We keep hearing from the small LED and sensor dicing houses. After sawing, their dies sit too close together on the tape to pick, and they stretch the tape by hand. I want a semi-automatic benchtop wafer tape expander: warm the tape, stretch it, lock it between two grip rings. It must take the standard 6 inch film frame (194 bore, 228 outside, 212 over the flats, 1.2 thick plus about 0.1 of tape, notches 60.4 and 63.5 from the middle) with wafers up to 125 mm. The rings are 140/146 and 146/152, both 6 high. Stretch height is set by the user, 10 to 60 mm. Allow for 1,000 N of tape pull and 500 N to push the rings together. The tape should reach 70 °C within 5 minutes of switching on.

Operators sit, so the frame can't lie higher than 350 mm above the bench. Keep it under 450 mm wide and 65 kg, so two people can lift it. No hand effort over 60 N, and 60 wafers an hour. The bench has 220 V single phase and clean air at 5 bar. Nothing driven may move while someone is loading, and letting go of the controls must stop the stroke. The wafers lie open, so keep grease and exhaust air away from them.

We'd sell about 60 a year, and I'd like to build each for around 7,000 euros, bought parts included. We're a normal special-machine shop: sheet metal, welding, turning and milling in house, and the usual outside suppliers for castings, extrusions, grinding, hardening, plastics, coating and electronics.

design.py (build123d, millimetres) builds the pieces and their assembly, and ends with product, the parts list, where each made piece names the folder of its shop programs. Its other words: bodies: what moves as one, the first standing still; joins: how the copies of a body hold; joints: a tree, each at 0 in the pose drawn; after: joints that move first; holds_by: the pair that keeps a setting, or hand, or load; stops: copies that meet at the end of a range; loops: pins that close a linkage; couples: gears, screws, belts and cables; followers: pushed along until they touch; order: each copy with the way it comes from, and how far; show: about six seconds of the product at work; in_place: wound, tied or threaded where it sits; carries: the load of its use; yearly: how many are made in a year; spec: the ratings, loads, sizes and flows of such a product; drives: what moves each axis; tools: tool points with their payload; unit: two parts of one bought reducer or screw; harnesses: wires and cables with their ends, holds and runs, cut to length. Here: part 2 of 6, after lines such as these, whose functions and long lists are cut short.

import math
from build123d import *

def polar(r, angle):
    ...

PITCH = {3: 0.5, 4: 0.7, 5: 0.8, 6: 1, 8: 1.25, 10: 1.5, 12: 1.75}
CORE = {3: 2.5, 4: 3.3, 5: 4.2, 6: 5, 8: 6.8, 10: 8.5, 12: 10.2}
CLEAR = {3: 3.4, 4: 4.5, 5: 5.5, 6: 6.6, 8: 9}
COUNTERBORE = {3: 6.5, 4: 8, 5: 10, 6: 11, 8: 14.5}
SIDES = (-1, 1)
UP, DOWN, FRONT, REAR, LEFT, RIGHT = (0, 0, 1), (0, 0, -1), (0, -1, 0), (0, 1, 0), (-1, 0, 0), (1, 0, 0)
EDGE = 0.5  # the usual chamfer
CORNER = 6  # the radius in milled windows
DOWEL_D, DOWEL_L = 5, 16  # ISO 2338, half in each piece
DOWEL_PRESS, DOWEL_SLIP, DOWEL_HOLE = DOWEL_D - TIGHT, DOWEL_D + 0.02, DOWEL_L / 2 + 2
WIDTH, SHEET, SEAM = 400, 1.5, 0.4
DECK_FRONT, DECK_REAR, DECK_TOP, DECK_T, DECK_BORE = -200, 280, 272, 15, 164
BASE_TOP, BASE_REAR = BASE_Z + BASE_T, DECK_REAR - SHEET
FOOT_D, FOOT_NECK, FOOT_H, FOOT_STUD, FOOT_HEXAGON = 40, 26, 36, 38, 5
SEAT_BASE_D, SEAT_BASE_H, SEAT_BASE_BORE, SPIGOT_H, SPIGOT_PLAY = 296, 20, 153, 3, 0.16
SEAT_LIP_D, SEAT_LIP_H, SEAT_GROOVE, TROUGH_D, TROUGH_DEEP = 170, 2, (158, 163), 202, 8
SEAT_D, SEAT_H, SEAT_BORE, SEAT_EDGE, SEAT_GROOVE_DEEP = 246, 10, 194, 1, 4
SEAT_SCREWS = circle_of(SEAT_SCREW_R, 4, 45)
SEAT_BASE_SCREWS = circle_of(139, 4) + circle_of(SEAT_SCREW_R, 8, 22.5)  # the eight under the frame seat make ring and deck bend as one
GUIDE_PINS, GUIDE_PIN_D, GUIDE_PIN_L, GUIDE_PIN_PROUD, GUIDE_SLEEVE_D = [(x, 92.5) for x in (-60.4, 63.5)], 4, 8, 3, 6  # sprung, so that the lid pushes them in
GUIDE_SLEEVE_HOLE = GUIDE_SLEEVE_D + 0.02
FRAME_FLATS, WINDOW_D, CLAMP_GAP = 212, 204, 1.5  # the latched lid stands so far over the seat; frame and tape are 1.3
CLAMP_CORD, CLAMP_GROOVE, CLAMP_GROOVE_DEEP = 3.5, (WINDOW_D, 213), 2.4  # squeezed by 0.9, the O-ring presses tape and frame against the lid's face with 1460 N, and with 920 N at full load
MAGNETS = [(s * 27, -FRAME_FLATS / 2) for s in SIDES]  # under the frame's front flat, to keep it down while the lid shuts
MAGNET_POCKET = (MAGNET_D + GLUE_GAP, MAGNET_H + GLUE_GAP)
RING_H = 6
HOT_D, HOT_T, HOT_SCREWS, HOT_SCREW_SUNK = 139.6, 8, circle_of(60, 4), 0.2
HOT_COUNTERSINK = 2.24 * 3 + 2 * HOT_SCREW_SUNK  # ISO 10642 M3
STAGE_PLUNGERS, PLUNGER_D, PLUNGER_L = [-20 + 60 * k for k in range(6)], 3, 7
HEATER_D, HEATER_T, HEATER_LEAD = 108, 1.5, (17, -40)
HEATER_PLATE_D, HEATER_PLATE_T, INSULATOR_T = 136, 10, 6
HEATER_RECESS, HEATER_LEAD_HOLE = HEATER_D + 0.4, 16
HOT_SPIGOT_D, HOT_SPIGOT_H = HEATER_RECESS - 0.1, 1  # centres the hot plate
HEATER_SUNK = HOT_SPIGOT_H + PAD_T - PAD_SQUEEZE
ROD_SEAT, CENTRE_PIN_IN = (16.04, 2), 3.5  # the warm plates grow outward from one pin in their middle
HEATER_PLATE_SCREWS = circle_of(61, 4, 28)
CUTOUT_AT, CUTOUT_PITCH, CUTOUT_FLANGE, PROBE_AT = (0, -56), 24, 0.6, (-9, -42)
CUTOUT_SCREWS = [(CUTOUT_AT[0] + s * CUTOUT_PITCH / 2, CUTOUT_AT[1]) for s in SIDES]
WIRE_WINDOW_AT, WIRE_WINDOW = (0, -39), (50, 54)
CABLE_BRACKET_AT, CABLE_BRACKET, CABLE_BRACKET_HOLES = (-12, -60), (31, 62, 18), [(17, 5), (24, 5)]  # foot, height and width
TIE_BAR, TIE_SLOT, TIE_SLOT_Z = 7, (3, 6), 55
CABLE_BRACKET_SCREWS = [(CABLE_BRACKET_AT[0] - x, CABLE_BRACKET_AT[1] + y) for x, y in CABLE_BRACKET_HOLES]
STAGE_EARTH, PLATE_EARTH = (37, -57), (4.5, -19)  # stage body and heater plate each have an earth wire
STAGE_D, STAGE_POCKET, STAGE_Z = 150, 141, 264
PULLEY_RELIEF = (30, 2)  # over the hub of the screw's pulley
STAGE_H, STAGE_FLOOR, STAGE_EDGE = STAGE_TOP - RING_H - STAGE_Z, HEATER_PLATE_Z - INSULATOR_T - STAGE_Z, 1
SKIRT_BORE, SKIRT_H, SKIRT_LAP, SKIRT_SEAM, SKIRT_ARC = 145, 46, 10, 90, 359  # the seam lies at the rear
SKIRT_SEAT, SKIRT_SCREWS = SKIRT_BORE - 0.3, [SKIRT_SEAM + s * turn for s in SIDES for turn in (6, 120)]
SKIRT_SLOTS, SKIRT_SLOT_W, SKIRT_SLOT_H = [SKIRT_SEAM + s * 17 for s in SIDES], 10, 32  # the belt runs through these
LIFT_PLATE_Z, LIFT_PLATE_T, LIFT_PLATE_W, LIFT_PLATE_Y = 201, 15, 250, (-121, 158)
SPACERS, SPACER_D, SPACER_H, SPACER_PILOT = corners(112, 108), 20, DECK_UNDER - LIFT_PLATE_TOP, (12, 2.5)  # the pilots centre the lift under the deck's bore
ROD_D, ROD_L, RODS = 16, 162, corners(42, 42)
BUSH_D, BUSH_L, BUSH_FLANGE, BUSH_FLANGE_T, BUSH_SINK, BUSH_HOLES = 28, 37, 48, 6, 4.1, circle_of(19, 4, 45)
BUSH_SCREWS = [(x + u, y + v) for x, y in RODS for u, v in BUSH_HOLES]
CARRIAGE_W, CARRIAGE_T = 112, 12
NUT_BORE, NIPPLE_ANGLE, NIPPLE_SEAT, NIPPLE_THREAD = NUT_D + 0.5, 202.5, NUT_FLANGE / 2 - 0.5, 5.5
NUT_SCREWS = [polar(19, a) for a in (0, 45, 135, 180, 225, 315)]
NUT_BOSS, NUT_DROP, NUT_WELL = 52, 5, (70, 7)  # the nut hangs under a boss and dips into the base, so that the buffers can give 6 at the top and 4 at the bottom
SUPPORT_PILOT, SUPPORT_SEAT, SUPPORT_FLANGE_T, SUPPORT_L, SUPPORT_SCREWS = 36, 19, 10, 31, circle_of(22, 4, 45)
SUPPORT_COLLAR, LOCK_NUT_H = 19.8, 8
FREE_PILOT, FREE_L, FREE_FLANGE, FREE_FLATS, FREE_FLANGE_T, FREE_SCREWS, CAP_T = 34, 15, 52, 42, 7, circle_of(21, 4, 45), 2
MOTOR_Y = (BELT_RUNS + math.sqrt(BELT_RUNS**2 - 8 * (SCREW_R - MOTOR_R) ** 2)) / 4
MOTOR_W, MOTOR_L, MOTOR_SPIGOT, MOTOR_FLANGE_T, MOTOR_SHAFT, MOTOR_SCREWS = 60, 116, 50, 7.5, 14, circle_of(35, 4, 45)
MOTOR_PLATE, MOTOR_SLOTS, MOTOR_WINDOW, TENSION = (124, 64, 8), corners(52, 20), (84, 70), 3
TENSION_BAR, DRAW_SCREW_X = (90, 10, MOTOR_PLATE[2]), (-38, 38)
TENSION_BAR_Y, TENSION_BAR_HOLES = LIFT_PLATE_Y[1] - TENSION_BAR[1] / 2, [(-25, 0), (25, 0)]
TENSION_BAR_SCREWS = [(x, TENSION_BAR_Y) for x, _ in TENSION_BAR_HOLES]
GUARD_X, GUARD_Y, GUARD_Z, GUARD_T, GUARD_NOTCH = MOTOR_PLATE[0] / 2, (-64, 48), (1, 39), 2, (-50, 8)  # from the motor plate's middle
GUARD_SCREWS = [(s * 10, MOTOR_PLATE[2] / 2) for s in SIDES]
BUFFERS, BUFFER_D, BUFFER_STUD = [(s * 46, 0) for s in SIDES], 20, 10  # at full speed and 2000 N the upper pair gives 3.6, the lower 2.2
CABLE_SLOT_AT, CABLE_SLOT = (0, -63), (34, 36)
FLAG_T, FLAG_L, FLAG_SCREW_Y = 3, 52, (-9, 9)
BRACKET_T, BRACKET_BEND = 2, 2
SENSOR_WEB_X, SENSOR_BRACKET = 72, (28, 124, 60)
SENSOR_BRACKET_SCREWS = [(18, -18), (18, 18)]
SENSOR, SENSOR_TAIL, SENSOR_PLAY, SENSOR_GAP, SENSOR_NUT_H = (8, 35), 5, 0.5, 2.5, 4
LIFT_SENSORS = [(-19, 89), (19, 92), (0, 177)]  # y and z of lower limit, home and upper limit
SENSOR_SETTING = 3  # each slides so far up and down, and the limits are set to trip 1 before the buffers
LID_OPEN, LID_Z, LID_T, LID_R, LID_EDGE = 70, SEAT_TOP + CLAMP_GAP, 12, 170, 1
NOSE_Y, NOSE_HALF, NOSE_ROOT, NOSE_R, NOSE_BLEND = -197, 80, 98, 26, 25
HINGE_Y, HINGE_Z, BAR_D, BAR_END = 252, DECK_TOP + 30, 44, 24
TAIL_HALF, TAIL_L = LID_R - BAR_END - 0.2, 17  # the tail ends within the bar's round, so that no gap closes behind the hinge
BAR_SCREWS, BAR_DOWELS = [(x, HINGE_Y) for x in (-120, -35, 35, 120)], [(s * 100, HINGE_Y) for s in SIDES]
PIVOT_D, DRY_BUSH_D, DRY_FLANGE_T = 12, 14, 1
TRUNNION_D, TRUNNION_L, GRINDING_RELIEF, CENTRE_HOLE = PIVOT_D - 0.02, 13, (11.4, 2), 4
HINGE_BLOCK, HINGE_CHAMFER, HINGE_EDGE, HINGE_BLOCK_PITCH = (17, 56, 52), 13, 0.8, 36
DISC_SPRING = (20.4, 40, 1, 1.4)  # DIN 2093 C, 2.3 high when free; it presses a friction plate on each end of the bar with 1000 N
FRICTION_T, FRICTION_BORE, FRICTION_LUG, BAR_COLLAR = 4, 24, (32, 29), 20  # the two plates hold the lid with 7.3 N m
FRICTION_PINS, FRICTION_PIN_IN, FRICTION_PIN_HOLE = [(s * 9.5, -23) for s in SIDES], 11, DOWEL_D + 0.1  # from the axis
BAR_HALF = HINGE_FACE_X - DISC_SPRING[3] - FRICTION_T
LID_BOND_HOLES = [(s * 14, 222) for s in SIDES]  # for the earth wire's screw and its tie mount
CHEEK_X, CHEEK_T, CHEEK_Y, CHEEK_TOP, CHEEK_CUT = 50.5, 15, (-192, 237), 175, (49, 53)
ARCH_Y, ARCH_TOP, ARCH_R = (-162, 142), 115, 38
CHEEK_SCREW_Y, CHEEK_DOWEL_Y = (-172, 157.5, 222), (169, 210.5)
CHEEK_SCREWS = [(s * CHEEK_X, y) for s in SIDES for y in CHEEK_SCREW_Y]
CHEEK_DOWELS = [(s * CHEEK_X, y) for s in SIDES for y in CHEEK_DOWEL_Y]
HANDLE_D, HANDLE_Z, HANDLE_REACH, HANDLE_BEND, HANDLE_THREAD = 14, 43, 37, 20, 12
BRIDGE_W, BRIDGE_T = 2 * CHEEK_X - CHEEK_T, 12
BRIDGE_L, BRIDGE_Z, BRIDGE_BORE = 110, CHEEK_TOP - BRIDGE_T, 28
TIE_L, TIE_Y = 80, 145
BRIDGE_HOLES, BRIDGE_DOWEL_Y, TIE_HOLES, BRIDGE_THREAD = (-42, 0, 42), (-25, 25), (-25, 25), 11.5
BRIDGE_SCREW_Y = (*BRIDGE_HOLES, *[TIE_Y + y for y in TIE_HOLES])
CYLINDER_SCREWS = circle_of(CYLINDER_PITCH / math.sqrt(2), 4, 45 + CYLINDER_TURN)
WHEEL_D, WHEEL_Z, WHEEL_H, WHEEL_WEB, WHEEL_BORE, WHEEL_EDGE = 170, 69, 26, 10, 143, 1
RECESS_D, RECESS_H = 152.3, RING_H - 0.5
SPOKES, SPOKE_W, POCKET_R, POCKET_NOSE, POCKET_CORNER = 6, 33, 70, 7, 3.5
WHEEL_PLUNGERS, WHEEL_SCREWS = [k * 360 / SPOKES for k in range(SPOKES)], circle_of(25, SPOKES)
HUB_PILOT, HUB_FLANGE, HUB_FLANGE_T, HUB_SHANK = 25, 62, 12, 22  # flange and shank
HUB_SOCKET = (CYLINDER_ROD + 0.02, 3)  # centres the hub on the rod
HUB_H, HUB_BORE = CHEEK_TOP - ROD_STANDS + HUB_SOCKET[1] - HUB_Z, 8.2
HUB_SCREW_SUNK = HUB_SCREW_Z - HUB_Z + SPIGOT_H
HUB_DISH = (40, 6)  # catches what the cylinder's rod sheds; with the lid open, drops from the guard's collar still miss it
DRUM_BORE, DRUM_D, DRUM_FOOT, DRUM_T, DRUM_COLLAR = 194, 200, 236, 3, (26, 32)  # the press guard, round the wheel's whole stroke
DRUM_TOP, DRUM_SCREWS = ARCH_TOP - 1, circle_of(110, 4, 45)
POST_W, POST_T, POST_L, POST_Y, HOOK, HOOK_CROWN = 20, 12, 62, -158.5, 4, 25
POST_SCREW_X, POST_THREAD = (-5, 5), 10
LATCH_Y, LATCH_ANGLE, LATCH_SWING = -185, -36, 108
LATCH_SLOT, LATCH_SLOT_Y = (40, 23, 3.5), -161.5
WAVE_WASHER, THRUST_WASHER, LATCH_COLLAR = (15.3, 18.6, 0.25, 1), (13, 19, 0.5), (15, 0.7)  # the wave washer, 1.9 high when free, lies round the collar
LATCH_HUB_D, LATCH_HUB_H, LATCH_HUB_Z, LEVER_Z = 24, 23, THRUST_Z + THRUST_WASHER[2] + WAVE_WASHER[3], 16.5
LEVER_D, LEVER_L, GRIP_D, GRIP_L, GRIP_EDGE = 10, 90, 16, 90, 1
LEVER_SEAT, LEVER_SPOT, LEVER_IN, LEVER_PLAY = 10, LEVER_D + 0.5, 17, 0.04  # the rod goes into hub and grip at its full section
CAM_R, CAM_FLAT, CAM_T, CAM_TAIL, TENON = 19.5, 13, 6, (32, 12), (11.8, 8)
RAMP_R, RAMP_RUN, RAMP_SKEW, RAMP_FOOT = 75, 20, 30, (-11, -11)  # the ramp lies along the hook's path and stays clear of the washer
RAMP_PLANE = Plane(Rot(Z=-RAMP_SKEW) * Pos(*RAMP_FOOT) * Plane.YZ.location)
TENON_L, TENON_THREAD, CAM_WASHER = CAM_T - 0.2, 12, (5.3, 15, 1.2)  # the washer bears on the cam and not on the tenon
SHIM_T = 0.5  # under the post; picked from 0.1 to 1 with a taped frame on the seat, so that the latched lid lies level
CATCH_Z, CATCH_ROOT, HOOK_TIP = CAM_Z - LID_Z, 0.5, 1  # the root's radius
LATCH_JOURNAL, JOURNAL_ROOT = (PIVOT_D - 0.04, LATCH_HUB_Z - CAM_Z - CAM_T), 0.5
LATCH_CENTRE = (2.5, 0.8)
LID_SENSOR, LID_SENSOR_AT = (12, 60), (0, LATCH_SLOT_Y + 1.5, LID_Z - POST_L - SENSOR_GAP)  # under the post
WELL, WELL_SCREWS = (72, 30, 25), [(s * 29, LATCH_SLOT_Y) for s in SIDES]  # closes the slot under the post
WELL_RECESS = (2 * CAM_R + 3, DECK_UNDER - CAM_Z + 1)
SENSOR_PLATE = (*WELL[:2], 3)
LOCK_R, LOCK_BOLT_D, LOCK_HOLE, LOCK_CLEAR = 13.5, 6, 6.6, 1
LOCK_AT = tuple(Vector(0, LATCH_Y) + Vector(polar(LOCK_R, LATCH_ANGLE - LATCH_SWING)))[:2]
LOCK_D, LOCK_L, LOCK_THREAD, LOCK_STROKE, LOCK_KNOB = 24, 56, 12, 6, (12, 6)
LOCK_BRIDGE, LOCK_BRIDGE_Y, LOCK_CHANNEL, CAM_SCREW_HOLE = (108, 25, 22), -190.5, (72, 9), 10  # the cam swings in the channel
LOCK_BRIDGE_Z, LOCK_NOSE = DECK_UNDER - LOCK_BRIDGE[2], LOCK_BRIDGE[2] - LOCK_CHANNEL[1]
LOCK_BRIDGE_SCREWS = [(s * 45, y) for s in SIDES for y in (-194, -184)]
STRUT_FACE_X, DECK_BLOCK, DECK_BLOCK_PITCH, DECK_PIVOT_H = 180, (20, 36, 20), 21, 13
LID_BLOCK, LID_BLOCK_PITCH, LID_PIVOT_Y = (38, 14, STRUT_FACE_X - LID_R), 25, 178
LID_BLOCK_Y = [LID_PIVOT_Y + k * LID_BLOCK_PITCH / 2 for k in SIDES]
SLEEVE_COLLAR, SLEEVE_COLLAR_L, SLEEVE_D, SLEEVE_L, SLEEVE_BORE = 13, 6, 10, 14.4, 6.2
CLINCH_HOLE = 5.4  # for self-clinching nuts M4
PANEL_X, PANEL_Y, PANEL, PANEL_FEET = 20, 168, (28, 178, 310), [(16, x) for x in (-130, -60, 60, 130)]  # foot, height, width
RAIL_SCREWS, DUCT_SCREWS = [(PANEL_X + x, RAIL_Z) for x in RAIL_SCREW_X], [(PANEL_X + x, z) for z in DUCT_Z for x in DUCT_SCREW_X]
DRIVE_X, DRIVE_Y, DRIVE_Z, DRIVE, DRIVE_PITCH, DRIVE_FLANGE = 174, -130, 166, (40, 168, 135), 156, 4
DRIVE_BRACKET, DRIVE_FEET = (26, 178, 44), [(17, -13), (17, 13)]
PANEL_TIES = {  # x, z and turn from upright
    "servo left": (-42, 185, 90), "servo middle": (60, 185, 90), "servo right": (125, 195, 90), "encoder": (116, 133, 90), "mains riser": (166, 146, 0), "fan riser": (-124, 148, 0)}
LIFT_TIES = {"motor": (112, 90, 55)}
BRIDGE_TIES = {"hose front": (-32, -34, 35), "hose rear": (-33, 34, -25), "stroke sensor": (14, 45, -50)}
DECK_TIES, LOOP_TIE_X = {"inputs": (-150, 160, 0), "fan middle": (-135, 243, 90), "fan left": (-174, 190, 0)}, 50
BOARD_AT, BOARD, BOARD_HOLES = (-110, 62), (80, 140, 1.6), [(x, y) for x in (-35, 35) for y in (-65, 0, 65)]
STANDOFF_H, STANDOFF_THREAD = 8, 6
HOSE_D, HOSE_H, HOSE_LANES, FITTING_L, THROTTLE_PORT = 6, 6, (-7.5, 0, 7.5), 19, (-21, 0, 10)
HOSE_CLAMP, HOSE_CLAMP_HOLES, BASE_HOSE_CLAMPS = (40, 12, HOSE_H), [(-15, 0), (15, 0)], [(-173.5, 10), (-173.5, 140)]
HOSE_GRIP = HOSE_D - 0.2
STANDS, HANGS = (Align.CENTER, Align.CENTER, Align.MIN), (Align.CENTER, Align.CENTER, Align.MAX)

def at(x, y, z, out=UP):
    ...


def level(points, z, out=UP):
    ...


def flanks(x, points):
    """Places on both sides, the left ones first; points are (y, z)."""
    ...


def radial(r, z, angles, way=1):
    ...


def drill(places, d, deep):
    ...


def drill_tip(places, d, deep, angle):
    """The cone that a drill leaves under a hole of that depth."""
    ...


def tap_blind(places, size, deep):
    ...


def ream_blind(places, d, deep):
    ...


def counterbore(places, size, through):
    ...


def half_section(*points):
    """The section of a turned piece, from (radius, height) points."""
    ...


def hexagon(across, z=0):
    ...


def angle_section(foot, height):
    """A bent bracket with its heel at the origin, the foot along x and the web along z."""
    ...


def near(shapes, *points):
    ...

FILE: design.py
# Frame seat
def make_seat_base():
    rim, bore, spigot, lip = SEAT_BASE_D / 2, SEAT_BASE_BORE / 2, (DECK_BORE - SPIGOT_PLAY) / 2, SEAT_BASE_H + SEAT_LIP_H
    floor, inner, outer = SEAT_BASE_H - TROUGH_DEEP, SEAT_GROOVE[0] / 2, SEAT_GROOVE[1] / 2
    with BuildPart() as seat:
        revolve(half_section((bore, -SPIGOT_H), (spigot, -SPIGOT_H), (spigot, 0), (rim, 0), (rim, SEAT_BASE_H), (TROUGH_D / 2, SEAT_BASE_H),
                             (TROUGH_D / 2, floor), (SEAT_LIP_D / 2, floor), (SEAT_LIP_D / 2, lip), (bore, lip)), Axis.Z)
        revolve(half_section((inner, lip - SEAT_GROOVE_DEEP), (outer, lip - SEAT_GROOVE_DEEP), (outer, lip), (inner, lip)), Axis.Z, mode=Mode.SUBTRACT)  # knife groove
        chamfer(near(seat.edges(), (-rim, 0, SEAT_BASE_H), (-spigot, 0, -SPIGOT_H)), SEAT_EDGE)
        counterbore(level(SEAT_BASE_SCREWS, SEAT_BASE_H), 5, SEAT_BASE_H)
        tap_blind(level(SEAT_SCREWS, SEAT_BASE_H), 5, 13)
    return seat.part


def make_frame_seat():
    rim, bore, spigot, floor = SEAT_D / 2, SEAT_BORE / 2, (TROUGH_D - SPIGOT_PLAY) / 2, SEAT_H - CLAMP_GROOVE_DEEP
    inner, outer = (d / 2 for d in CLAMP_GROOVE)
    with BuildPart() as seat:
        revolve(half_section((bore, -SPIGOT_H), (spigot, -SPIGOT_H), (spigot, 0), (rim, 0), (rim, SEAT_H), (bore, SEAT_H)), Axis.Z)
        revolve(half_section((inner, floor), (outer, floor), (outer, SEAT_H), (inner, SEAT_H)), Axis.Z, mode=Mode.SUBTRACT)
        chamfer(near(seat.edges(), (-rim, 0, SEAT_H), (-bore, 0, SEAT_H), (-spigot, 0, -SPIGOT_H)), SEAT_EDGE)
        counterbore(level(SEAT_SCREWS, SEAT_H), 5, SEAT_H)
        drill(level(GUIDE_PINS, SEAT_H), GUIDE_SLEEVE_HOLE, SEAT_H)
        drill(level(MAGNETS, SEAT_H), *MAGNET_POCKET)
    return seat.part


# Stage
def make_stage_body():
    rim, foot, wall = STAGE_D / 2, SKIRT_SEAT / 2, STAGE_POCKET / 2
    with BuildPart() as body:
        revolve(half_section((0, 0), (foot, 0), (foot, SKIRT_LAP), (rim, SKIRT_LAP), (rim, STAGE_H), (wall, STAGE_H), (wall, STAGE_FLOOR), (0, STAGE_FLOOR)), Axis.Z)
        fillet(near(body.edges(), (-rim, 0, STAGE_H)), STAGE_EDGE)
        chamfer(near(body.edges(), (-foot, 0, 0), (-rim, 0, SKIRT_LAP)), EDGE)
        with BuildSketch():
            with Locations(WIRE_WINDOW_AT):
                RectangleRounded(*WIRE_WINDOW, CORNER)
        extrude(amount=STAGE_FLOOR, mode=Mode.SUBTRACT)
        counterbore(level(RODS, STAGE_FLOOR), 6, STAGE_FLOOR)
        drill(level(RODS, 0, DOWN), *ROD_SEAT)
        drill([at(0, 0, 0, DOWN)], *PULLEY_RELIEF)
        drill([at(0, 0, STAGE_FLOOR)], DOWEL_PRESS, STAGE_FLOOR)
        drill(level(HEATER_PLATE_SCREWS + [STAGE_EARTH], STAGE_FLOOR), 4, STAGE_FLOOR)
        drill(level(CABLE_BRACKET_SCREWS, STAGE_FLOOR), 3, STAGE_FLOOR)
        tap_blind(radial(foot, SKIRT_LAP / 2, SKIRT_SCREWS), 3, 6)
    return body.part


def make_stage_skirt():  # keeps fingers and loose dies out of the gap under the raised stage
    rim = SKIRT_BORE / 2 + SHEET
    with BuildPart() as skirt:
        with BuildSketch(Plane.XZ.rotated((0, 0, SKIRT_SEAM + 180 - SKIRT_ARC / 2))):
            with Locations((rim, 0)):
                Rectangle(SHEET, SKIRT_H, align=Align.MAX)
        revolve(axis=Axis.Z, revolution_arc=SKIRT_ARC)
        with BuildSketch(*map(Plane, radial(rim, -SKIRT_H, SKIRT_SLOTS))):
            SlotOverall(2 * SKIRT_SLOT_H, SKIRT_SLOT_W, rotation=90)
        extrude(amount=-2 * SHEET, mode=Mode.SUBTRACT)
        drill(radial(rim, -SKIRT_LAP / 2, SKIRT_SCREWS), CLEAR[3], 2 * SHEET)
    return skirt.part


def make_cable_bracket():
    foot, height, wide = CABLE_BRACKET
    with BuildPart() as bracket:
        extrude(angle_section(foot, height), wide / 2, both=True)
        with BuildSketch():  # the foot stays inside the skirt
            Polygon((6, -wide / 2), (foot, -wide / 2), (foot, 3), align=None)
        extrude(amount=BRACKET_T, mode=Mode.SUBTRACT)
        drill(level(CABLE_BRACKET_HOLES, BRACKET_T), CLEAR[3], BRACKET_T)
        with Locations((0, TIE_BAR + (TIE_SLOT[0] - wide) / 2, TIE_SLOT_Z)):
            Box(2 * BRACKET_T, *TIE_SLOT, mode=Mode.SUBTRACT)  # for the cable tie
    return bracket.part


def make_insulator():
    with BuildPart() as disc:
        with BuildSketch():
            Circle(HEATER_PLATE_D / 2)
            with Locations((0, WIRE_WINDOW_AT[1] - WIRE_WINDOW[1] / 2)):
                RectangleRounded(WIRE_WINDOW[0], 2 * WIRE_WINDOW[1], CORNER, mode=Mode.SUBTRACT)
        extrude(amount=INSULATOR_T)
        drill(level(HEATER_PLATE_SCREWS, INSULATOR_T), CLEAR[4], INSULATOR_T)
        drill([at(0, 0, INSULATOR_T)], CLEAR[DOWEL_D], INSULATOR_T)
    return disc.part


def make_heater_plate():
    with BuildPart() as plate:
        Cylinder(HEATER_PLATE_D / 2, HEATER_PLATE_T, align=STANDS)
        drill([at(0, 0, HEATER_PLATE_T)], HEATER_RECESS, HEATER_SUNK + HEATER_T)
        ream_blind([at(0, 0, 0, DOWN)], DOWEL_SLIP, CENTRE_PIN_IN + EDGE)
        counterbore(level(HEATER_PLATE_SCREWS, HEATER_PLATE_T), 4, HEATER_PLATE_T)
        drill(level(HOT_SCREWS + CUTOUT_SCREWS, HEATER_PLATE_T), 3, HEATER_PLATE_T)
        drill([at(*PROBE_AT, HEATER_PLATE_T)], 6, HEATER_PLATE_T)
        drill([at(*PLATE_EARTH, HEATER_PLATE_T)], 4, HEATER_PLATE_T)
        drill([at(*HEATER_LEAD, HEATER_PLATE_T)], HEATER_LEAD_HOLE, HEATER_PLATE_T)
    return plate.part


def make_hot_plate():
    with BuildPart() as plate:
        Cylinder(HOT_D / 2, HOT_T, align=HANGS)
        fillet(plate.edges().sort_by(Axis.Z)[-1], 0.8)
        Cylinder(HOT_SPIGOT_D / 2, HOT_T + HOT_SPIGOT_H, align=HANGS)
        with Locations(*HOT_SCREWS):
            CounterSinkHole(CLEAR[3] / 2, HOT_COUNTERSINK / 2, counter_sink_angle=90)
        tap_blind(radial(HOT_D / 2, -RING_H / 2, STAGE_PLUNGERS), PLUNGER_D, PLUNGER_L + 1)
    return plate.part


# Lift
def make_lift_plate():
    with BuildPart() as plate:
        with BuildSketch():
            with Locations((0, sum(LIFT_PLATE_Y) / 2)):
                RectangleRounded(LIFT_PLATE_W, LIFT_PLATE_Y[1] - LIFT_PLATE_Y[0], 10)
            with Locations((0, MOTOR_Y)):
                RectangleRounded(*MOTOR_WINDOW, CORNER, mode=Mode.SUBTRACT)
            with Locations(CABLE_SLOT_AT):
                RectangleRounded(*CABLE_SLOT, CORNER, mode=Mode.SUBTRACT)
        extrude(amount=LIFT_PLATE_T)
        for d, points in ((SUPPORT_PILOT, [(0, 0)]), (BUSH_D, RODS), (CLEAR[6], SPACERS), (6, BUFFERS), (5, [(x, MOTOR_Y + y) for x, y in MOTOR_SLOTS]),
                          (4, BUSH_SCREWS + SUPPORT_SCREWS + TENSION_BAR_SCREWS + [(SENSOR_WEB_X + x, y) for x, y in SENSOR_BRACKET_SCREWS] + [tie[:2] for tie in LIFT_TIES.values()])):
            drill(level(points, LIFT_PLATE_T), d, LIFT_PLATE_T)
        drill(level(SPACERS, LIFT_PLATE_T), SPACER_PILOT[0], SPIGOT_H)
        tap_blind([at(LOOP_TIE_X, LIFT_PLATE_Y[0], LIFT_PLATE_T / 2, FRONT)], 4, 10)
    return plate.part


def make_lift_spacer():
    pilot, length = SPACER_PILOT[0] / 2 - 0.04, SPACER_PILOT[1]
    with BuildPart() as spacer:
        Cylinder(SPACER_D / 2, SPACER_H, align=STANDS)
        chamfer(spacer.edges().filter_by(GeomType.CIRCLE), EDGE)
        with Locations((0, 0, SPACER_H / 2)):
            Cylinder(pilot, SPACER_H + 2 * length)
        chamfer([spacer.edges().sort_by(Axis.Z)[k] for k in (0, -1)], EDGE)
        tap_blind([at(0, 0, SPACER_H + length), at(0, 0, -length, DOWN)], 6, 16)
    return spacer.part


def make_guide_rod():
    with BuildPart() as rod:
        Cylinder(ROD_D / 2, ROD_L, align=STANDS)
        chamfer(rod.edges().filter_by(GeomType.CIRCLE), EDGE)
        tap_blind([at(0, 0, ROD_L), at(0, 0, 0, DOWN)], 6, 15)
    return rod.part


def make_carriage():
    with BuildPart() as carriage:
        with BuildSketch():
            RectangleRounded(CARRIAGE_W, CARRIAGE_W, 10)
        extrude(amount=CARRIAGE_T)
        Cylinder(NUT_BOSS / 2, NUT_DROP, align=HANGS)
        for d, points in ((NUT_BORE, [(0, 0)]), (CLEAR[6], RODS), (5, NUT_SCREWS)):
            drill(level(points, CARRIAGE_T), d, CARRIAGE_T + NUT_DROP)
        tap_blind([at(CARRIAGE_W / 2, y, CARRIAGE_T / 2, RIGHT) for y in FLAG_SCREW_Y], 3, 8)
    return carriage.part


def make_motor_plate():
    with BuildPart() as plate:
        with BuildSketch():
            RectangleRounded(*MOTOR_PLATE[:2], 5)
            Circle(MOTOR_SPIGOT / 2, mode=Mode.SUBTRACT)
            with Locations(*MOTOR_SLOTS):
                SlotCenterToCenter(2 * TENSION, CLEAR[5], rotation=90, mode=Mode.SUBTRACT)
        extrude(amount=MOTOR_PLATE[2])
        drill(level(MOTOR_SCREWS, MOTOR_PLATE[2]), 5, MOTOR_PLATE[2])
        tap_blind([at(x, MOTOR_PLATE[1] / 2, MOTOR_PLATE[2] / 2, REAR) for x in DRAW_SCREW_X], 4, 14)
        tap_blind(flanks(GUARD_X, GUARD_SCREWS), 3, 8)
    return plate.part


def make_tension_bar():  # two screws through it draw the motor plate back until the belt is taut
    with BuildPart() as bar:
        Box(*TENSION_BAR, align=STANDS)
        drill(level(TENSION_BAR_HOLES, TENSION_BAR[2]), CLEAR[4], TENSION_BAR[2])
        drill([at(x, TENSION_BAR[1] / 2, TENSION_BAR[2] / 2, REAR) for x in DRAW_SCREW_X], CLEAR[4], TENSION_BAR[1])
    return bar.part


def make_belt_guard():  # one on each side of the belt, from the skirt to the electrical panel
    (front, rear), (low, high), (heel, toe) = GUARD_Y, GUARD_Z, GUARD_NOTCH
    with BuildPart() as guard:
        with BuildSketch(Plane.YZ) as outline:
            Polygon((front, toe), (heel, toe), (heel, low), (rear, low), (rear, high), (front, high), align=None)
            fillet(outline.vertices(), 3)
            for y, z in GUARD_SCREWS:  # open slots
                SlotCenterPoint((y, 0), (y, z), CLEAR[3], mode=Mode.SUBTRACT)
        extrude(amount=GUARD_T / 2, both=True)
    return guard.part


def make_bearing_cap():  # covers the screw's turning end under the base, and catches its grease
    with BuildPart() as cap:
        with BuildSketch():
            Circle(FREE_FLANGE / 2)
            Rectangle(FREE_FLATS, FREE_FLATS, mode=Mode.INTERSECT)
        extrude(amount=CAP_T)
        drill(level(FREE_SCREWS, CAP_T), CLEAR[4], CAP_T)
    return cap.part


def make_sensor_flag():
    with BuildPart() as flag:
        Box(FLAG_L, CARRIAGE_T, FLAG_T, align=STANDS)
        drill([at(y, 0, FLAG_T) for y in FLAG_SCREW_Y], CLEAR[3], FLAG_T)
    return flag.part


def make_sensor_bracket():
    with BuildPart() as bracket:
        extrude(angle_section(*SENSOR_BRACKET[:2]), SENSOR_BRACKET[2] / 2, both=True)
        drill(level(SENSOR_BRACKET_SCREWS, BRACKET_T), CLEAR[4], BRACKET_T)
        with BuildSketch(Plane.YZ):
            with Locations(*[(-y, LIFT_PLATE_Z - z) for y, z in LIFT_SENSORS]):
                SlotCenterToCenter(2 * SENSOR_SETTING, SENSOR[0] + SENSOR_PLAY, rotation=90)
        extrude(amount=BRACKET_T, mode=Mode.SUBTRACT)
    return bracket.part


# Lid and hinge
def make_lid():
    root, heel, tail = -math.sqrt(LID_R**2 - NOSE_ROOT**2), HINGE_Y - BAR_D / 2 - 0.5, HINGE_Y + TAIL_L
    with BuildPart() as lid:
        with BuildSketch() as outline:
            with BuildLine():
                Polyline((0, NOSE_Y), (NOSE_HALF, NOSE_Y), (NOSE_ROOT, root))
                RadiusArc((NOSE_ROOT, root), (LID_R, 0), -LID_R)
                Polyline((LID_R, 0), (LID_R, heel), (TAIL_HALF, heel), (TAIL_HALF, tail), (0, tail))
                mirror(about=Plane.YZ)
            make_face()
            for (x, y), r in (((NOSE_HALF, NOSE_Y), NOSE_R), ((NOSE_ROOT, root), NOSE_BLEND), ((LID_R, heel), 3), ((TAIL_HALF, tail), 3)):
                fillet(near(outline.vertices(), (-x, y), (x, y)), r)
            with Locations(*[(s * TAIL_HALF, heel + 5) for s in SIDES]):  # reliefs that clear the bar's ends
                Circle(5, mode=Mode.SUBTRACT)
        extrude(amount=LID_T, dir=UP)
        chamfer(lid.edges().filter_by(Plane.XY), LID_EDGE)
        drill([at(0, 0, LID_T)], WINDOW_D, LID_T)
        chamfer(near(lid.edges(), (-WINDOW_D / 2, 0, LID_T)), LID_EDGE)
        chamfer(near(lid.edges(), (-WINDOW_D / 2, 0, 0)), EDGE)  # small, so that the face lies over the O-ring
        counterbore(level(CHEEK_SCREWS, 0, DOWN), 8, LID_T)
        for d, points in ((DOWEL_PRESS, CHEEK_DOWELS + BAR_DOWELS), (CLEAR[6], BAR_SCREWS), (CLEAR[5], [(x, POST_Y) for x in POST_SCREW_X]), (4, LID_BOND_HOLES)):
            drill(level(points, LID_T), d, LID_T)
        tap_blind(flanks(LID_R, [(y, LID_T / 2) for y in LID_BLOCK_Y]), 4, 12)
        tap_blind(level(DRUM_SCREWS, LID_T), 4, 7)
    return lid.part

def make_hinge_bar():
    flat, ends = LID_Z - HINGE_Z, flanks(LID_R + TRUNNION_L, [(0, 0)])
    with BuildPart() as bar:
        Cylinder(BAR_D / 2, 2 * BAR_HALF, rotation=(0, 90, 0))
        chamfer(bar.edges().filter_by(GeomType.CIRCLE), LID_EDGE)
        Cylinder(BAR_COLLAR / 2, 2 * LID_R, rotation=(0, 90, 0))  # the collars run between the bushes' flanges
        with Locations(*ends):
            Cylinder(GRINDING_RELIEF[0] / 2, TRUNNION_L, align=HANGS)
            Cylinder(TRUNNION_D / 2, TRUNNION_L - GRINDING_RELIEF[1], align=HANGS)
        chamfer([bar.edges().sort_by(Axis.X)[k] for k in (0, -1)], EDGE)
        drill_tip(ends, CENTRE_HOLE, 0, 60)
        with Locations((0, 0, flat)):
            Box(2 * (LID_R - BAR_END), BAR_D, BAR_D, align=STANDS, mode=Mode.SUBTRACT)
        tap_blind([at(x, 0, flat) for x, _ in BAR_SCREWS], 6, 15)
        ream_blind([at(x, 0, flat) for x, _ in BAR_DOWELS], DOWEL_SLIP, DOWEL_HOLE)
    return bar.part


def make_hinge_block():
    with BuildPart() as block:
        Box(*HINGE_BLOCK, align=STANDS)
        chamfer(block.edges().filter_by(Axis.X).group_by(Axis.Z)[-1], HINGE_CHAMFER)
        chamfer(block.edges().filter_by(Plane.YZ), HINGE_EDGE)
        drill([at(-HINGE_BLOCK[0] / 2, 0, HINGE_Z - DECK_TOP, LEFT)], DRY_BUSH_D, TRUNNION_L)
        ream_blind([at(-HINGE_BLOCK[0] / 2, y, HINGE_Z - DECK_TOP + z, LEFT) for y, z in FRICTION_PINS], DOWEL_PRESS, FRICTION_PIN_IN)
        tap_blind([at(0, k * HINGE_BLOCK_PITCH / 2, 0, DOWN) for k in SIDES], 6, 17)
        drill([at(0, 0, 0, DOWN)], DOWEL_SLIP, DOWEL_HOLE)
    return block.part


def make_friction_plate():  # two pins in the hinge block keep it from turning
    with BuildPart() as plate:
        with BuildSketch() as outline:
            Circle(BAR_D / 2)
            Rectangle(*FRICTION_LUG, align=(Align.CENTER, Align.MAX))
            fillet(near(outline.vertices(), *[(s * FRICTION_LUG[0] / 2, -FRICTION_LUG[0] / 2) for s in SIDES]), CORNER)
            fillet(outline.vertices().group_by(Axis.Y)[0], 3)
        extrude(amount=FRICTION_T)
        drill([at(0, 0, FRICTION_T)], FRICTION_BORE, FRICTION_T)
        drill(level(FRICTION_PINS, FRICTION_T), FRICTION_PIN_HOLE, FRICTION_T)
    return plate.part


def make_hose_clamp():  # two of these, face to face, squeeze the hoses
    with BuildPart() as clamp:
        Box(*HOSE_CLAMP, align=STANDS)
        drill([at(x, HOSE_CLAMP[1] / 2, HOSE_H, REAR) for x in HOSE_LANES], HOSE_GRIP, HOSE_CLAMP[1])
        drill(level(HOSE_CLAMP_HOLES, HOSE_CLAMP[2]), CLEAR[4], HOSE_CLAMP[2])
    return clamp.part


def make_deck_block():
    with BuildPart() as block:
        Box(*DECK_BLOCK, align=STANDS)
        chamfer(block.edges().group_by(Axis.Z)[-1], EDGE)
        counterbore([at(0, k * DECK_BLOCK_PITCH / 2, DECK_BLOCK[2]) for k in SIDES], 5, DECK_BLOCK[2])
        drill([at(DECK_BLOCK[0] / 2, 0, DECK_PIVOT_H, RIGHT)], 6, DECK_BLOCK[0])
    return block.part


def make_lid_block():
    with BuildPart() as block:
        Box(*LID_BLOCK, align=STANDS)
        chamfer(block.edges().filter_by(Axis.Z), 2)
        counterbore([at(k * LID_BLOCK_PITCH / 2, 0, LID_BLOCK[2]) for k in SIDES], 4, LID_BLOCK[2])
        drill([at(0, 0, LID_BLOCK[2])], 6, LID_BLOCK[2])
    return block.part


def make_strut_sleeve():
    with BuildPart() as sleeve:
        Cylinder(SLEEVE_COLLAR / 2, SLEEVE_COLLAR_L, align=STANDS)
        Cylinder(SLEEVE_D / 2, SLEEVE_L, align=STANDS)
        drill([at(0, 0, SLEEVE_L)], SLEEVE_BORE, SLEEVE_L)
    return sleeve.part


# Press
def make_cheek():
    (front, rear), (run, drop) = CHEEK_Y, CHEEK_CUT
    with BuildPart() as cheek:
        with BuildSketch(Plane.YZ) as outline:
            Polygon((front, LID_T), (ARCH_Y[0], LID_T), (ARCH_Y[0], ARCH_TOP), (ARCH_Y[1], ARCH_TOP), (ARCH_Y[1], LID_T), (rear, LID_T),
                    (rear, CHEEK_TOP - drop), (rear - run, CHEEK_TOP), (front + run, CHEEK_TOP), (front, CHEEK_TOP - drop), align=None)
            fillet(near(outline.vertices(), *[(y, ARCH_TOP) for y in ARCH_Y]), ARCH_R)
        extrude(amount=CHEEK_T / 2, both=True)
        tap_blind([at(0, y, LID_T, DOWN) for y in CHEEK_SCREW_Y], 8, 19)
        ream_blind([at(0, y, LID_T, DOWN) for y in CHEEK_DOWEL_Y], DOWEL_SLIP, DOWEL_HOLE)
        drill([at(0, front, HANDLE_Z, FRONT)], CLEAR[6], ARCH_Y[0] - front)
        for d, row in ((CLEAR[5], BRIDGE_SCREW_Y), (DOWEL_PRESS, BRIDGE_DOWEL_Y)):
            drill([at(CHEEK_T / 2, y, BRIDGE_Z + BRIDGE_T / 2, RIGHT) for y in row], d, CHEEK_T)
    return cheek.part


def make_bridge():
    with BuildPart() as bridge:
        Box(BRIDGE_W, BRIDGE_L, BRIDGE_T, align=STANDS)
        drill([at(0, 0, BRIDGE_T)], BRIDGE_BORE, BRIDGE_T)
        counterbore(level(CYLINDER_SCREWS, 0, DOWN), 6, BRIDGE_T)
        tap_blind(flanks(BRIDGE_W / 2, [(y, BRIDGE_T / 2) for y in BRIDGE_HOLES]), 5, BRIDGE_THREAD)
        drill(flanks(BRIDGE_W / 2, [(y, BRIDGE_T / 2) for y in BRIDGE_DOWEL_Y]), DOWEL_SLIP, DOWEL_HOLE)
        tap_blind(level([tie[:2] for tie in BRIDGE_TIES.values()], BRIDGE_T), 4, 7.5)
    return bridge.part


def make_tie_plate():
    with BuildPart() as plate:
        Box(BRIDGE_W, TIE_L, BRIDGE_T, align=STANDS)
        tap_blind(flanks(BRIDGE_W / 2, [(y, BRIDGE_T / 2) for y in TIE_HOLES]), 5, BRIDGE_THREAD)
        drill(level(HOSE_CLAMP_HOLES, BRIDGE_T), 4, BRIDGE_T)
    return plate.part


def make_handle():
    with BuildPart() as handle:
        with BuildLine():
            FilletPolyline((-CHEEK_X, 0), (-CHEEK_X, -HANDLE_REACH), (CHEEK_X, -HANDLE_REACH), (CHEEK_X, 0), radius=HANDLE_BEND)
        with BuildSketch(Plane.XZ):
            with Locations((-CHEEK_X, 0)):
                Circle(HANDLE_D / 2)
        sweep()
        tap_blind([at(s * CHEEK_X, 0, 0, REAR) for s in SIDES], 6, HANDLE_THREAD)
    return handle.part


def make_press_wheel():
    web, apex = WHEEL_H - WHEEL_WEB, SPOKE_W / 2 / math.sin(math.pi / SPOKES)
    with BuildSketch() as pocket:
        Polygon((0, apex), *[(x, apex + y) for x, y in (polar(WHEEL_D, 90 + s * 180 / SPOKES) for s in SIDES)], align=None)
        Circle(POCKET_R, mode=Mode.INTERSECT)
        fillet(pocket.vertices().group_by(Axis.Y)[-1], POCKET_CORNER)
        fillet(pocket.vertices().sort_by(Axis.Y)[0], POCKET_NOSE)
    with BuildPart() as wheel:
        revolve(half_section((HUB_PILOT / 2, web), (WHEEL_BORE / 2, web), (WHEEL_BORE / 2, RECESS_H), (RECESS_D / 2, RECESS_H), (RECESS_D / 2, 0),
                             (WHEEL_D / 2, 0), (WHEEL_D / 2, WHEEL_H), (HUB_PILOT / 2, WHEEL_H)), Axis.Z)
        chamfer(near(wheel.edges(), (-WHEEL_D / 2, 0, 0), (-WHEEL_D / 2, 0, WHEEL_H)), WHEEL_EDGE)
        chamfer(near(wheel.edges(), (-RECESS_D / 2, 0, 0)), EDGE)
        with BuildSketch(Plane.XY.offset(web)):
            with PolarLocations(0, SPOKES):
                add(pocket.sketch)
        extrude(amount=WHEEL_WEB, mode=Mode.SUBTRACT)
        counterbore(level(WHEEL_SCREWS, web, DOWN), 5, WHEEL_WEB)
        drill(radial(WHEEL_D / 2, RING_H / 2, WHEEL_PLUNGERS), PLUNGER_D, (WHEEL_D - RECESS_D) / 2 + 1)
    return wheel.part


def make_press_hub():
    with BuildPart() as hub:
        Cylinder(HUB_FLANGE / 2, HUB_FLANGE_T, align=STANDS)
        drill([at(0, 0, HUB_FLANGE_T)], *HUB_DISH)
        Cylinder(HUB_SHANK / 2, HUB_H, align=STANDS)
        Cylinder(HUB_PILOT / 2 - 0.02, SPIGOT_H, align=HANGS)
        fillet(near(hub.edges(), (-HUB_SHANK / 2, 0, HUB_FLANGE_T - HUB_DISH[1])), 2)
        chamfer(near(hub.edges(), (-HUB_SHANK / 2, 0, HUB_H), (-HUB_PILOT / 2, 0, -SPIGOT_H)), EDGE)
        drill([at(0, 0, HUB_H)], HUB_BORE, HUB_H + SPIGOT_H)
        drill([at(0, 0, HUB_H)], *HUB_SOCKET)
        drill([at(0, 0, -SPIGOT_H, DOWN)], COUNTERBORE[8], HUB_SCREW_SUNK)
        drill(level(WHEEL_SCREWS, HUB_FLANGE_T), 5, HUB_FLANGE_T)
    return hub.part


def make_press_guard_foot():
    with BuildPart() as foot:
        Cylinder(DRUM_FOOT / 2, DRUM_T, align=STANDS)
        drill([at(0, 0, DRUM_T)], DRUM_BORE, DRUM_T)
        drill(level(DRUM_SCREWS, DRUM_T), CLEAR[4], DRUM_T)
    return foot.part


def make_press_guard_wall():
    return make_ring(DRUM_BORE, DRUM_D, DRUM_TOP - LID_T - 2 * DRUM_T)


def make_press_guard_roof():
    return make_ring(DRUM_COLLAR[0], DRUM_D, DRUM_T)


def make_press_guard_collar():  # keeps fingers from between hub and bridge when the wheel goes up
    return make_ring(*DRUM_COLLAR, BRIDGE_Z - 1 - DRUM_TOP)


# Latch
def make_latch_post():
    face = -POST_T / 2
    with BuildPart() as post:
        with BuildSketch(Plane.YZ):
            Polygon((face - HOOK, -SHIM_T), (face - HOOK, CATCH_Z - HOOK), (face - HOOK_TIP, -POST_L), (-face, -POST_L), (-face, -SHIM_T), align=None)
        extrude(amount=POST_W / 2, both=True)
        with BuildSketch(Plane.XZ.offset(-face)):  # the relief leaves a crowned hook, whose corners stay clear of the cam
            Rectangle(POST_W, HOOK - CATCH_Z, align=(Align.CENTER, Align.MAX))
            with Locations((0, CATCH_Z - HOOK_CROWN)):
                Circle(HOOK_CROWN, mode=Mode.SUBTRACT)
        extrude(amount=HOOK, mode=Mode.SUBTRACT)
        fillet(near(post.edges(), (0, face, CATCH_Z)), CATCH_ROOT)
        holes = [at(x, 0, -SHIM_T) for x in POST_SCREW_X]
        tap_blind(holes, 5, POST_THREAD)
        drill_tip(holes, CORE[5], POST_THREAD + 3 * PITCH[5], 118)
    return post.part


def make_latch_shim():
    with BuildPart() as shim:
        Box(POST_W, POST_T, SHIM_T, align=HANGS)
        drill([at(x, 0, 0) for x in POST_SCREW_X], CLEAR[5], SHIM_T)
    return shim.part


def make_latch_hub():
    d, journal = LATCH_JOURNAL
    tip = [at(0, 0, -TENON_L - journal, DOWN)]
    with BuildPart() as hub:
        Cylinder(LATCH_HUB_D / 2, LATCH_HUB_H, align=STANDS)
        chamfer(hub.edges().sort_by(Axis.Z)[-1], EDGE)
        Cylinder(d / 2, journal, align=HANGS)
        Cylinder(LATCH_COLLAR[0] / 2, LATCH_COLLAR[1], align=HANGS)
        fillet(near(hub.edges(), (d / 2, 0, -LATCH_COLLAR[1])), JOURNAL_ROOT)
        with BuildSketch(Plane.XY.offset(-journal)):
            SlotOverall(*TENON)
        extrude(amount=-TENON_L)
        tap_blind(tip, 5, TENON_THREAD)
        drill_tip(tip, CORE[5], TENON_THREAD + 3 * PITCH[5], 140)
        drill([at(LATCH_HUB_D / 2, 0, LEVER_Z, RIGHT)], LEVER_SPOT, LATCH_HUB_D / 2 - LEVER_SEAT)
        ream_blind([at(LEVER_SEAT, 0, LEVER_Z, RIGHT)], LEVER_D, LEVER_IN)
        drill([at(0, 0, LATCH_HUB_H)], *LATCH_CENTRE)  # centre hole
    return hub.part


def make_latch_rod():
    with BuildPart() as rod:
        Cylinder((LEVER_D - LEVER_PLAY) / 2, LEVER_L + 2 * LEVER_IN, align=STANDS)
        chamfer(rod.edges().filter_by(GeomType.CIRCLE), EDGE)
    return rod.part


def make_latch_grip():
    with BuildPart() as grip:
        Cylinder(GRIP_D / 2, GRIP_L, align=STANDS)
        chamfer(grip.edges().filter_by(GeomType.CIRCLE), GRIP_EDGE)
        ream_blind([at(0, 0, 0, DOWN)], LEVER_D, LEVER_IN)
    return grip.part


def make_latch_cam():
    with BuildPart() as cam:
        with BuildSketch() as outline:
            Circle(CAM_R)
            Rectangle(*CAM_TAIL, rotation=LATCH_ANGLE, align=(Align.MIN, Align.CENTER))
            fillet(near(outline.vertices(), *[polar(CAM_R, LATCH_ANGLE + s * 18) for s in SIDES]), 3.5)
            with Locations((0, CAM_FLAT)):  # the hook passes this flat
                Rectangle(2 * CAM_R, CAM_R, align=(Align.CENTER, Align.MIN), mode=Mode.SUBTRACT)
            SlotOverall(TENON[0] + 0.05, TENON[1] + 0.05, rotation=LATCH_ANGLE, mode=Mode.SUBTRACT)
        extrude(amount=CAM_T)
        with BuildSketch(RAMP_PLANE):  # the ramp draws the hook down, and levels out as the load rises
            Rectangle(RAMP_RUN, CAM_T, align=Align.MIN)
            with Locations((0, RAMP_R)):
                Circle(RAMP_R, mode=Mode.SUBTRACT)
        extrude(amount=-CAM_R, mode=Mode.SUBTRACT)
        drill([at(*polar(LOCK_R, LATCH_ANGLE), CAM_T)], LOCK_HOLE, CAM_T)
    return cam.part


def make_latch_well():
    with BuildPart() as well:
        with BuildSketch():
            Rectangle(*WELL[:2])
            RectangleRounded(*LATCH_SLOT, mode=Mode.SUBTRACT)
        extrude(amount=-WELL[2])
        drill([at(0, LATCH_Y - LATCH_SLOT_Y, 0)], *WELL_RECESS)  # the cam reaches in here
        drill([at(x, 0, 0) for x, _ in WELL_SCREWS], CLEAR[4], WELL[2])
    return well.part


def make_sensor_plate():
    with BuildPart() as plate:
        with BuildSketch():
            RectangleRounded(*SENSOR_PLATE[:2], 5)
        extrude(amount=SENSOR_PLATE[2])
        drill([at(x, 0, SENSOR_PLATE[2]) for x, _ in WELL_SCREWS], CLEAR[4], SENSOR_PLATE[2])
        drill([at(0, LID_SENSOR_AT[1] - LATCH_SLOT_Y, SENSOR_PLATE[2])], LID_SENSOR[0] + SENSOR_PLAY, SENSOR_PLATE[2])
    return plate.part


def make_lock_bridge():  # it spans the cam, and takes the 1700 N that a pull of 150 N on the locked lever puts on the bolt
    with BuildPart() as bridge:
        with Locations((0, LOCK_BRIDGE_Y)):
            Box(*LOCK_BRIDGE, align=STANDS)
            with Locations((0, 0, LOCK_NOSE)):
                Box(LOCK_CHANNEL[0], LOCK_BRIDGE[1], LOCK_CHANNEL[1], align=STANDS, mode=Mode.SUBTRACT)
        for d, points in ((CLEAR[5], LOCK_BRIDGE_SCREWS), (CAM_SCREW_HOLE, [(0, LATCH_Y)]), (LOCK_THREAD, [LOCK_AT])):
            drill(level(points, 0, DOWN), d, LOCK_BRIDGE[2])
    return bridge.part


# Electrics
def make_electrical_panel():
    with BuildPart() as panel:
        extrude(angle_section(*PANEL[:2]), PANEL[2] / 2, both=True)
        drill(level(PANEL_FEET, BRACKET_T), CLEAR[5], BRACKET_T)
        holes = RAIL_SCREWS + DUCT_SCREWS + [tie[:2] for tie in PANEL_TIES.values()]
        drill([at(0, x - PANEL_X, z - BASE_TOP, LEFT) for x, z in holes], CLINCH_HOLE, BRACKET_T)
    return panel.part


def make_drive_bracket():
    with BuildPart() as bracket:
        extrude(angle_section(*DRIVE_BRACKET[:2]), DRIVE_BRACKET[2] / 2, both=True)
        drill(level(DRIVE_FEET, BRACKET_T), CLEAR[5], BRACKET_T)
        drill([at(0, 0, DRIVE_Z + k * DRIVE_PITCH / 2 - BASE_TOP, LEFT) for k in SIDES], CLINCH_HOLE, BRACKET_T)
    return bracket.part


def make_interface_board():
    with BuildPart() as board:
        Box(*BOARD, align=STANDS)
        drill(level(BOARD_HOLES, BOARD[2]), 3.2, BOARD[2])
    return board.part


# Bought: fasteners
SOCKET = {3: 2.5, 4: 3, 5: 4, 6: 5, 8: 6}


def make_cap_screw(size, length):  # ISO 4762
    with BuildPart() as screw:
        Cylinder({3: 5.5, 4: 7, 5: 8.5, 6: 10, 8: 13}[size] / 2, size, align=STANDS)
        chamfer(screw.edges().sort_by(Axis.Z)[-1], size / 10)
        Cylinder(size / 2, length, align=HANGS)
        extrude(hexagon(SOCKET[size], size), -0.55 * size, mode=Mode.SUBTRACT)
    return screw.part


def make_button_screw(size, length):  # ISO 7380
    head, key, high = {3: 5.7, 4: 7.6, 5: 9.5, 6: 10.5}[size] / 2, {3: 2, 4: 2.5, 5: 3, 6: 4}[size], 0.55 * size
    with BuildPart() as screw:
        with BuildSketch(Plane.XZ):
            with BuildLine():
                Polyline((0.65 * key, high), (0, high), (0, -length), (size / 2, -length), (size / 2, 0), (head, 0), (head, 0.15 * high))
                RadiusArc((head, 0.15 * high), (0.65 * key, high), -1.2 * head)
            make_face()
        revolve(axis=Axis.Z)
        extrude(hexagon(key, high), -0.6 * high, mode=Mode.SUBTRACT)
    return screw.part


def make_hexagon_bolt(size, length):  # ISO 4017
    with BuildPart() as bolt:
        extrude(hexagon({4: 7, 5: 8}[size]), 0.7 * size)
        Cylinder(size / 2, length, align=HANGS)
    return bolt.part


def make_countersunk_screw(size, length):  # ISO 10642
    with BuildPart() as screw:
        revolve(half_section((0, 0), (0, -length), (size / 2, -length), (size / 2, -0.62 * size), (1.12 * size, 0)), Axis.Z)
        extrude(hexagon(2 * size / 3), -0.44 * size, mode=Mode.SUBTRACT)
    return screw.part


def make_set_screw(size, length):  # ISO 4026
    with BuildPart() as screw:
        Cylinder(size / 2, length, align=HANGS)
        extrude(hexagon(size / 2), -size / 2, mode=Mode.SUBTRACT)
    return screw.part


def make_nut(size, across, high):
    with BuildPart() as nut:
        extrude(hexagon(across), high)
        drill([at(0, 0, high)], size, high)
    return nut.part


def make_lock_nut():  # ISO 10511 M4
    with BuildPart() as nut:
        extrude(hexagon(7), 3.2)
        Cylinder(3.3, 5, align=STANDS)
        chamfer(nut.edges().sort_by(Axis.Z)[-1], EDGE)
        drill([at(0, 0, 0, DOWN)], 4, 5)
    return nut.part


def make_clinch_nut():
    with BuildPart() as nut:
        Cylinder(7.9 / 2, 2, align=STANDS)
        Cylinder(CLINCH_HOLE / 2, 0.9, align=HANGS)
        Hole(4 / 2)
    return nut.part


def make_ring(bore, d, high):
    with BuildPart() as ring:
        Cylinder(d / 2, high, align=STANDS)
        drill([at(0, 0, high)], bore, high)
    return ring.part


def make_pin(d, length):
    with BuildPart() as pin:
        Cylinder(d / 2, length, align=STANDS)
        chamfer(pin.edges().filter_by(GeomType.CIRCLE), min(d, length) / 10)
    return pin.part


def make_guide_sleeve():
    with BuildPart() as sleeve:
        Cylinder(GUIDE_SLEEVE_D / 2, SEAT_H, align=HANGS)
        chamfer(sleeve.edges().sort_by(Axis.Z)[0], EDGE)
        drill([at(0, 0, 0)], GUIDE_PIN_D + 0.04, GUIDE_PIN_L)
    return sleeve.part


def make_clamp_ring():
    with BuildPart() as ring:
        Torus((CLAMP_GROOVE[0] + CLAMP_CORD) / 2, CLAMP_CORD / 2)
    return ring.part


def make_wave_washer():
    bore, d, thick, high = WAVE_WASHER
    rims = [Edge.make_spline([(*polar(across / 2, a), (high - thick) * (1 + math.cos(math.radians(3 * a))) / 2) for a in range(0, 360, 10)], periodic=True) for across in (bore, d)]
    with BuildPart() as washer:
        extrude(Face.make_surface_from_curves(*rims), thick, dir=UP)
    return washer.part


def make_disc_spring():  # as fitted
    bore, d, thick, high = DISC_SPRING
    with BuildPart() as spring:
        revolve(half_section((bore / 2, 0), (d / 2, high - thick), (d / 2, high), (bore / 2, thick)), Axis.Z)
    return spring.part


def make_standoff():
    with BuildPart() as standoff:
        extrude(hexagon(5.5), STANDOFF_H)
        Cylinder(3 / 2, STANDOFF_THREAD, align=HANGS)
        drill([at(0, 0, STANDOFF_H)], 3, STANDOFF_THREAD)
    return standoff.part


def make_plunger(d, length):
    with BuildPart() as plunger:
        Cylinder(d / 2, length, align=HANGS)
        with Locations((0, 0, 0), (0, 0, -length)):
            Box(d, 0.4, 1, mode=Mode.SUBTRACT)  # in a blind hole it is driven by the nose
        with Locations((0, 0, 0.4 - d / 4)):
            Sphere(d / 4)
    return plunger.part


# Bought: feet, bearings and drives
def make_foot():
    with BuildPart() as foot:
        with BuildSketch(Plane.XZ) as section:
            with BuildLine():
                Polyline((FOOT_NECK / 2, FOOT_H), (0, FOOT_H), (0, 0), (FOOT_D / 2, 0))
                TangentArc((FOOT_D / 2, 0), (FOOT_NECK / 2, FOOT_H), tangent=(0, 1))
            make_face()
            fillet(near(section.vertices(), (FOOT_D / 2, 0), (FOOT_NECK / 2, FOOT_H)), 2)
        revolve(axis=Axis.Z)
        drill([at(0, 0, FOOT_H)], 10, FOOT_H / 2)
    return foot.part


def make_foot_stud():
    with BuildPart() as stud:
        Cylinder(5, FOOT_STUD, align=STANDS)
        Cylinder(5, FOOT_H / 2, align=HANGS)
        extrude(hexagon(14), FOOT_HEXAGON)
    return stud.part


def make_buffer(high):
    with BuildPart() as buffer:
        Cone(BUFFER_D / 2, BUFFER_D / 2 - 1.5, high, align=STANDS)
        Cylinder(3, BUFFER_STUD, align=HANGS)
    return buffer.part


def make_dry_bush(length):
    with BuildPart() as bush:
        Cylinder(DRY_BUSH_D / 2, length - DRY_FLANGE_T, align=HANGS)
        Cylinder(10, DRY_FLANGE_T, align=STANDS)
        drill([at(0, 0, DRY_FLANGE_T)], PIVOT_D + 0.04, length)
    return bush.part


def make_ball_bush():
    ends = [at(0, 0, -BUSH_FLANGE_T, DOWN), at(0, 0, BUSH_L - BUSH_FLANGE_T)]
    with BuildPart() as bush:
        with Locations(ends[0]):
            Cylinder(BUSH_D / 2, BUSH_L, align=HANGS)
            chamfer(bush.edges().filter_by(GeomType.CIRCLE), 0.02 * BUSH_D)
            Cylinder(BUSH_FLANGE / 2, BUSH_FLANGE_T, align=HANGS)
        drill(level(BUSH_HOLES, -BUSH_FLANGE_T, DOWN), CLEAR[4], BUSH_FLANGE_T)
        drill(level(BUSH_HOLES, -BUSH_FLANGE_T, DOWN), 7.5, BUSH_SINK)
        drill(ends, 0.6 * BUSH_D + 0.4 * ROD_D, 0.03 * BUSH_D)  # the wipers lie a little inside the sleeve
        drill(ends[:1], ROD_D + 0.04, BUSH_L)
    return bush.part


def make_support_housing():
    with BuildPart() as housing:
        with Locations((0, 0, -SUPPORT_SEAT)):
            Cylinder(27, SUPPORT_FLANGE_T, align=HANGS)
            Box(44, 44, SUPPORT_FLANGE_T, align=HANGS, mode=Mode.INTERSECT)
            Cylinder(SUPPORT_PILOT / 2, SUPPORT_SEAT - 2, align=STANDS)
        drill(level(SUPPORT_SCREWS, -SUPPORT_SEAT), CLEAR[4], SUPPORT_FLANGE_T)
        drill([at(0, 0, 0)], SUPPORT_COLLAR + 0.1, SUPPORT_L)
    return housing.part
